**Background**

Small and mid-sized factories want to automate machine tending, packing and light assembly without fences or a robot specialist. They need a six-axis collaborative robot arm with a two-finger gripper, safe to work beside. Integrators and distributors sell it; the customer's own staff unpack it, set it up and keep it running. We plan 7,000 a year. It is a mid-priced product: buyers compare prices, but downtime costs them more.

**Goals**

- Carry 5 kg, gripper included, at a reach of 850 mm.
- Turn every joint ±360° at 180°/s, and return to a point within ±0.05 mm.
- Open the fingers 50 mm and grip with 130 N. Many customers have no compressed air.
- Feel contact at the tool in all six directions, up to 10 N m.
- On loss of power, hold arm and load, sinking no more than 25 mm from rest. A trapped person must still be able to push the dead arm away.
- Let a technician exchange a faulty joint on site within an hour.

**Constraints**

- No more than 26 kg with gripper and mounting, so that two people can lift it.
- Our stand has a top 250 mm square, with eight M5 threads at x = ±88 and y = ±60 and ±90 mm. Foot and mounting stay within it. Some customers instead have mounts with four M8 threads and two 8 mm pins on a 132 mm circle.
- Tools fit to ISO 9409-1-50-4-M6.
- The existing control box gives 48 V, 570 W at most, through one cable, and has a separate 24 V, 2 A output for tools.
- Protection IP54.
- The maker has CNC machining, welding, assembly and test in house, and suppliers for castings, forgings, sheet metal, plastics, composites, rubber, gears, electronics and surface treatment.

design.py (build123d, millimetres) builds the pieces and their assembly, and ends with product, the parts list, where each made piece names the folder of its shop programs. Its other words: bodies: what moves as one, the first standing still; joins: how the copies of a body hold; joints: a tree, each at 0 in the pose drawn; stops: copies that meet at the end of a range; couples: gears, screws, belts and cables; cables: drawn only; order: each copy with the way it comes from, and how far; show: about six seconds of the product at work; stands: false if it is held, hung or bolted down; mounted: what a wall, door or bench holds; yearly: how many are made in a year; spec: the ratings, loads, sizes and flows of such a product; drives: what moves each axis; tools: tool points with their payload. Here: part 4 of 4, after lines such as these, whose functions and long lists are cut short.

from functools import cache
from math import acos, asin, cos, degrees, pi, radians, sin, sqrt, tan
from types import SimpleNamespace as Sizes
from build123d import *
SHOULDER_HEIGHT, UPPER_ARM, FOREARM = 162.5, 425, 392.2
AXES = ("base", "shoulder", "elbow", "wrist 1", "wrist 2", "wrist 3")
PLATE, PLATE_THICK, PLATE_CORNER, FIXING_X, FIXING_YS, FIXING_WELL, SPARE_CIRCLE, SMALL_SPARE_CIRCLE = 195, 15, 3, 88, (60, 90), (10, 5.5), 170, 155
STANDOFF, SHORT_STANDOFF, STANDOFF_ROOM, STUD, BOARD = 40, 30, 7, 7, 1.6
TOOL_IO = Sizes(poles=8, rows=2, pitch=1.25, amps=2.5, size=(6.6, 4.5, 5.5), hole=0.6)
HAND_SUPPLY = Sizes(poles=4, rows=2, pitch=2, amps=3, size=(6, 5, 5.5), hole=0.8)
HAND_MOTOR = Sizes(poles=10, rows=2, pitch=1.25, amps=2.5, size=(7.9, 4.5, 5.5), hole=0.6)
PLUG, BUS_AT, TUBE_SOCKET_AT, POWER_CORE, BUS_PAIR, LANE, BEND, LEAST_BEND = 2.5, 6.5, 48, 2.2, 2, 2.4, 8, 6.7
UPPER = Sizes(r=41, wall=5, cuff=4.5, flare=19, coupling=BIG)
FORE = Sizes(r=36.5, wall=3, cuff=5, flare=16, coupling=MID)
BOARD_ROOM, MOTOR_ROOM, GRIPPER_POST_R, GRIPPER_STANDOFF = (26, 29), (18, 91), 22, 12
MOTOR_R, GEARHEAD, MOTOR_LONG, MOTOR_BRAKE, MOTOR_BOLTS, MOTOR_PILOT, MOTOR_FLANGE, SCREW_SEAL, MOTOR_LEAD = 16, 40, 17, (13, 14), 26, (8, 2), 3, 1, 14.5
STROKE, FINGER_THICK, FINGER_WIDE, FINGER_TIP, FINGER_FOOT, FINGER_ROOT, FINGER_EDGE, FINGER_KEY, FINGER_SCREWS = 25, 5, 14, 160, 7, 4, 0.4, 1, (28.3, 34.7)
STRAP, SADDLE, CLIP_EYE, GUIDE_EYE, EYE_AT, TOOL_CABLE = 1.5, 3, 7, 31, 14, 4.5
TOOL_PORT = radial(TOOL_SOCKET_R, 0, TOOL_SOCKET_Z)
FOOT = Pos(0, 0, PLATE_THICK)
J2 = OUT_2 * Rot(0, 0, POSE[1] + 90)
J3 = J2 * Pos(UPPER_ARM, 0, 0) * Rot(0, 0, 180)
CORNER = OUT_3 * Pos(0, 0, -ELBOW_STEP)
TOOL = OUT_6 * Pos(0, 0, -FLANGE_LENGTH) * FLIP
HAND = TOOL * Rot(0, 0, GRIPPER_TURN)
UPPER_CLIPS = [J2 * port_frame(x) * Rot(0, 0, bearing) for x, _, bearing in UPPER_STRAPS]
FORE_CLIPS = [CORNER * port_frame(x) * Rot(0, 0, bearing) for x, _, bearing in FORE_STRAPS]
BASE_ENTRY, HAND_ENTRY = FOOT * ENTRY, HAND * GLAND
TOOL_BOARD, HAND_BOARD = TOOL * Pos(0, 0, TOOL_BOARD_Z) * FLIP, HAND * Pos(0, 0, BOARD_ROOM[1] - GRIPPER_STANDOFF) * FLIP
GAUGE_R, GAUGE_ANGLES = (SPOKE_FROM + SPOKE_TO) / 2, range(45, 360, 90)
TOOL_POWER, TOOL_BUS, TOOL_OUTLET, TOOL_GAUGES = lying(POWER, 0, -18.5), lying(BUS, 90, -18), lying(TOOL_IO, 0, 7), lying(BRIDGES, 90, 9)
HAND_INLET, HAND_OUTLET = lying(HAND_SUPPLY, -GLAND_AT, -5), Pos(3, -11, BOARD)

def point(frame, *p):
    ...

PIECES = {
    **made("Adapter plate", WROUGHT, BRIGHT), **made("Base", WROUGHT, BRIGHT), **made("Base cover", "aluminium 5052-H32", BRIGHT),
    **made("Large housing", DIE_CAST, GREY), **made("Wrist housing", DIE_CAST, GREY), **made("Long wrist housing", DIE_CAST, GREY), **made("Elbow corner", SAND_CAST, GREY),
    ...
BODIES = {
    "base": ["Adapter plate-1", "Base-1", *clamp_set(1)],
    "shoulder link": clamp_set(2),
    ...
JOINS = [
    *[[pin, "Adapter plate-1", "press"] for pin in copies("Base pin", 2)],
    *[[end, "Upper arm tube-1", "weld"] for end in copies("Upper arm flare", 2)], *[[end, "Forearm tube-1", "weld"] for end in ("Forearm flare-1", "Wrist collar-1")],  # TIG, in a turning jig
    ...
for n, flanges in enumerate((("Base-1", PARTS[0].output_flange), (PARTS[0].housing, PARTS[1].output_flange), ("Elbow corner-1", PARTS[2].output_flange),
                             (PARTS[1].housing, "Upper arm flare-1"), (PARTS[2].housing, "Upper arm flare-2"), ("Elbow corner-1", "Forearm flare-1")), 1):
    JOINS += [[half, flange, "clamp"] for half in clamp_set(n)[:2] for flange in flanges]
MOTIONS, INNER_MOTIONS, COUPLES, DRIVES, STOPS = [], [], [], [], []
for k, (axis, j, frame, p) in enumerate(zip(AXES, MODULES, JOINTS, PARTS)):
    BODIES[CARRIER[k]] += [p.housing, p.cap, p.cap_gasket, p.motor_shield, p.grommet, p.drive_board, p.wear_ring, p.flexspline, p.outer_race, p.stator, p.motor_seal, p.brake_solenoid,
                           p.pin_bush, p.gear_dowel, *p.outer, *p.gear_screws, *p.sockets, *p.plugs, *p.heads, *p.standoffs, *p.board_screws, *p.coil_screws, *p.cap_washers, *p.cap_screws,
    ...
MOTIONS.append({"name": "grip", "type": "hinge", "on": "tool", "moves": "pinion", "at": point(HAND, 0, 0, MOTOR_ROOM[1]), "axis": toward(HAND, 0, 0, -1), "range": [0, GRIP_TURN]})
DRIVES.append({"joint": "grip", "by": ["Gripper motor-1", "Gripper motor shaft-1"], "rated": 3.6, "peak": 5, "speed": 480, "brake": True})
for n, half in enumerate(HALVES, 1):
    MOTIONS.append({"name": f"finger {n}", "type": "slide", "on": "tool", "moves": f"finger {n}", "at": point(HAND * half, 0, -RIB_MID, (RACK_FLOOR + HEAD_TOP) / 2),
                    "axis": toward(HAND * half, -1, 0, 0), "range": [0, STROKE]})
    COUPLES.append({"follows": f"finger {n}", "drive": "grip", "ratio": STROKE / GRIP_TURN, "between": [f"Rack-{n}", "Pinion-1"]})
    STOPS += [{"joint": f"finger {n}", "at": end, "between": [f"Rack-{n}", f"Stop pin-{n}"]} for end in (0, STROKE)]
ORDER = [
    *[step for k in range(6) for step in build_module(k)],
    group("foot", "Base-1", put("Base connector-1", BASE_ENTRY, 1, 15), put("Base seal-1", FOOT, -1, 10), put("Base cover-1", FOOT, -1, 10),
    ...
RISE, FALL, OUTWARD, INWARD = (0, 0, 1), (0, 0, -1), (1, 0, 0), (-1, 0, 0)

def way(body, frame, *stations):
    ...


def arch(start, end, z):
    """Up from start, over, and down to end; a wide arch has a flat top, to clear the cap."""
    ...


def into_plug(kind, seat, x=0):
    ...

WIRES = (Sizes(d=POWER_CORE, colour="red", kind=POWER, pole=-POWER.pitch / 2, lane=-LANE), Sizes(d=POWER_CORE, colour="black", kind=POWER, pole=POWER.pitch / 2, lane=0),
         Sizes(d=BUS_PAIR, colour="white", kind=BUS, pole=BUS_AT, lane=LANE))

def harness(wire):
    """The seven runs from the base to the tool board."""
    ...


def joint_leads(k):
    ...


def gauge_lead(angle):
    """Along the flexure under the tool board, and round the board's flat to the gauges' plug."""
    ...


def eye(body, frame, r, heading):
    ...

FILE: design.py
# Rails: 48 V from the control box through Base connector-1, limited there to 12 A and fused at 12.5 A. The mains, its earth and the braking shunt are in the control box too, which is left out.
#   Every 48 V core (1.5 mm2), plug (13 A) and board on the way to the tool bears that whole current. The tool board has a 2 A fuse of its own.
#   The bridges step the rail down, so a motor's phase current is not drawn from it; the controller plans all moves within 570 W.
#   The emergency stop slows the arm and then cuts this rail there, which drops all six brake pins.
#   The shunt holds the rail under 52 V when the arm brakes; on each of the seven boards a suppressor diode takes the spikes above 53 to 59 V.
#   A 100 V converter on each drive board makes 12 V (gates), and from that come 5 V (encoders) and 3.3 V (logic).
#   The tool board has one for its 5 V, and a 65 V one that gives the tool connector 0, 12 or 24 V, 1 A.
#   24 V, 2 A for the gripper, from the control box's fused I/O supply through the strapped-on cable and Gripper connector-1.
# Harness: a red and a black 48 V core (J1 and J2 of each drive board) and a white RS-485 pair (J5 and J6) run from the base through each hollow shaft and port to J1 and J2 of the tool board.
#   They are fine-stranded torsion wires. No plug takes their twist or weight: each cable tube has a PTFE liner and a rubber grip at both ends, and each port a tie.
# Motors: each stator's three orange cores go to J3, the three-phase bridge of its own drive board (1.5 mm2 for 16 A peak in the large joints, 0.5 mm2 for 5 A in the small).
# Brakes: each solenoid's blue lead goes to J4, switched by Q7 and pulsed to 24 V. Encoders: both read heads are soldered to the drive board, which reads them over SPI.
# Force sensor: four gauge leads to J4 of the tool board. Tool connector: lead to its J3. Gripper motor, its brake and its Hall sensors: lead to J2 of the gripper board.
CABLES = [
    *[{"d": wire.d, "finish": f"{wire.colour} rubber", "through": run} for wire in WIRES for run in harness(wire)],
    *[lead for k in range(6) for lead in joint_leads(k)],
    *[{"d": 0.8, "finish": "yellow rubber", "through": gauge_lead(angle)} for angle in GAUGE_ANGLES],
    {"d": 2.4, "finish": "black rubber", "through": way("tool", TOOL * TOOL_PORT, ((0, 0, -4.5), FALL)) + way("tool", TOOL_BOARD * TOOL_OUTLET, ((0, 0, 13), FALL))
     + into_plug(TOOL_IO, TOOL_BOARD * TOOL_OUTLET)},
    {"d": BUS_PAIR, "finish": "black rubber", "through": way("tool", HAND_ENTRY, ((0, 0, -3.5), FALL), ((0, 0, -13), FALL)) + into_plug(HAND_SUPPLY, HAND_BOARD * HAND_INLET)},
    {"d": 2.4, "finish": "#d9772b rubber", "through": way("tool", HAND, ((MOTOR_LEAD, 0, MOTOR_ROOM[1] - GEARHEAD - MOTOR_LONG), FALL))
     + way("tool", HAND_BOARD, *arch((MOTOR_LEAD, 0), tuple(HAND_OUTLET.position)[:2], BOARD + HAND_MOTOR.size[2] + PLUG))},
    {"d": 10, "finish": "black rubber", "through": way("base", BASE_ENTRY, ((0, 0, -6), RISE), ((0, 0, 70), RISE))},  # a stub of the 6 m cable to the control box
    {"d": TOOL_CABLE, "finish": "black rubber", "through": [  # dressed with slack for one task, not for the axes' full travel
        *way("tool", HAND_ENTRY, ((0, 0, -2), RISE), ((0, 0, 20), RISE)),
        *way("forearm", CORNER, ((FOREARM, 165, 15), INWARD)),  # the service loop for the wrists
        *eye("forearm", FORE_CLIPS[1], FORE.r + CLIP_EYE, -1), *eye("forearm", FORE_CLIPS[0], FORE.r + GUIDE_EYE, -1),
        *way("upper arm", J3, ((-44, -46, -20), (-0.7, 0.7, 0.3)), ((-62, 0, -5), (0, 1, 0.2)), ((-44, 44, 4), (0.7, 0.7, 0.2)), ((0, 63, 12), (1, 0, 0.2)), ((75, 56, 27), (1, -0.35, 0.3))),
        *eye("upper arm", UPPER_CLIPS[1], UPPER.r + CLIP_EYE, -1), *eye("upper arm", UPPER_CLIPS[0], UPPER.r + CLIP_EYE, -1),
        *way("upper arm", J2, ((60, -75, 10), (-1, -0.1, -0.4))), *way("base", FOOT, ((40, 120, 50), (-1, 0, -0.3)), ((-PLATE / 2, 90, TOOL_CABLE / 2), INWARD))]}]

product = {
    "name": "Six-axis collaborative robot arm, 5 kg, 850 mm, with two-finger gripper",
    "yearly": 7000,
    "pieces": PIECES,
    "bodies": BODIES,
    "joins": JOINS,
    "joints": MOTIONS + INNER_MOTIONS,
    "stops": STOPS,
    "couples": COUPLES,
    "drives": DRIVES,
    "tools": [{"on": "Tool flange-1", "at": point(TOOL, 0, 0, 0), "payload_kg": 5}],  # the gripper counts as part of these 5 kg
    "cables": CABLES,
    "order": ORDER,
    "show": [
        {"move": {"base": 10, "shoulder": 40, "elbow": -35, "wrist 1": 45, "wrist 3": -30}, "seconds": 1.2},
        {"move": {"grip": 130}, "seconds": 0.4},
        {"move": {"base": 70, "shoulder": 5, "elbow": -65, "wrist 1": 10, "wrist 2": 80, "wrist 3": 150}, "seconds": 1.3},
        {"move": {"base": 125, "shoulder": 45, "elbow": -45, "wrist 1": 55, "wrist 2": 0, "wrist 3": 340}, "seconds": 1.3},
        {"move": {"grip": 0}, "seconds": 0.4},
        {"move": {axis: 0 for axis in AXES}, "seconds": 2}],
    "stands": False,
    "mounted": ["Adapter plate-1"],
    "spec": {"grams": 20600 + 1000 + 1500, "volts": 48, "watts": 570, "ip": 54,  # arm with its 6 m cable, gripper, and an estimate for the adapter plate
             "mates": [["Tool flange-1", "PCD 50"], ["Base-1", "PCD 132"]],
             "work": [{"drive": "grip", "by": "motor", "out": "finger 1", "travel": STROKE, "newtons": 130, "rated": 3600}]}}
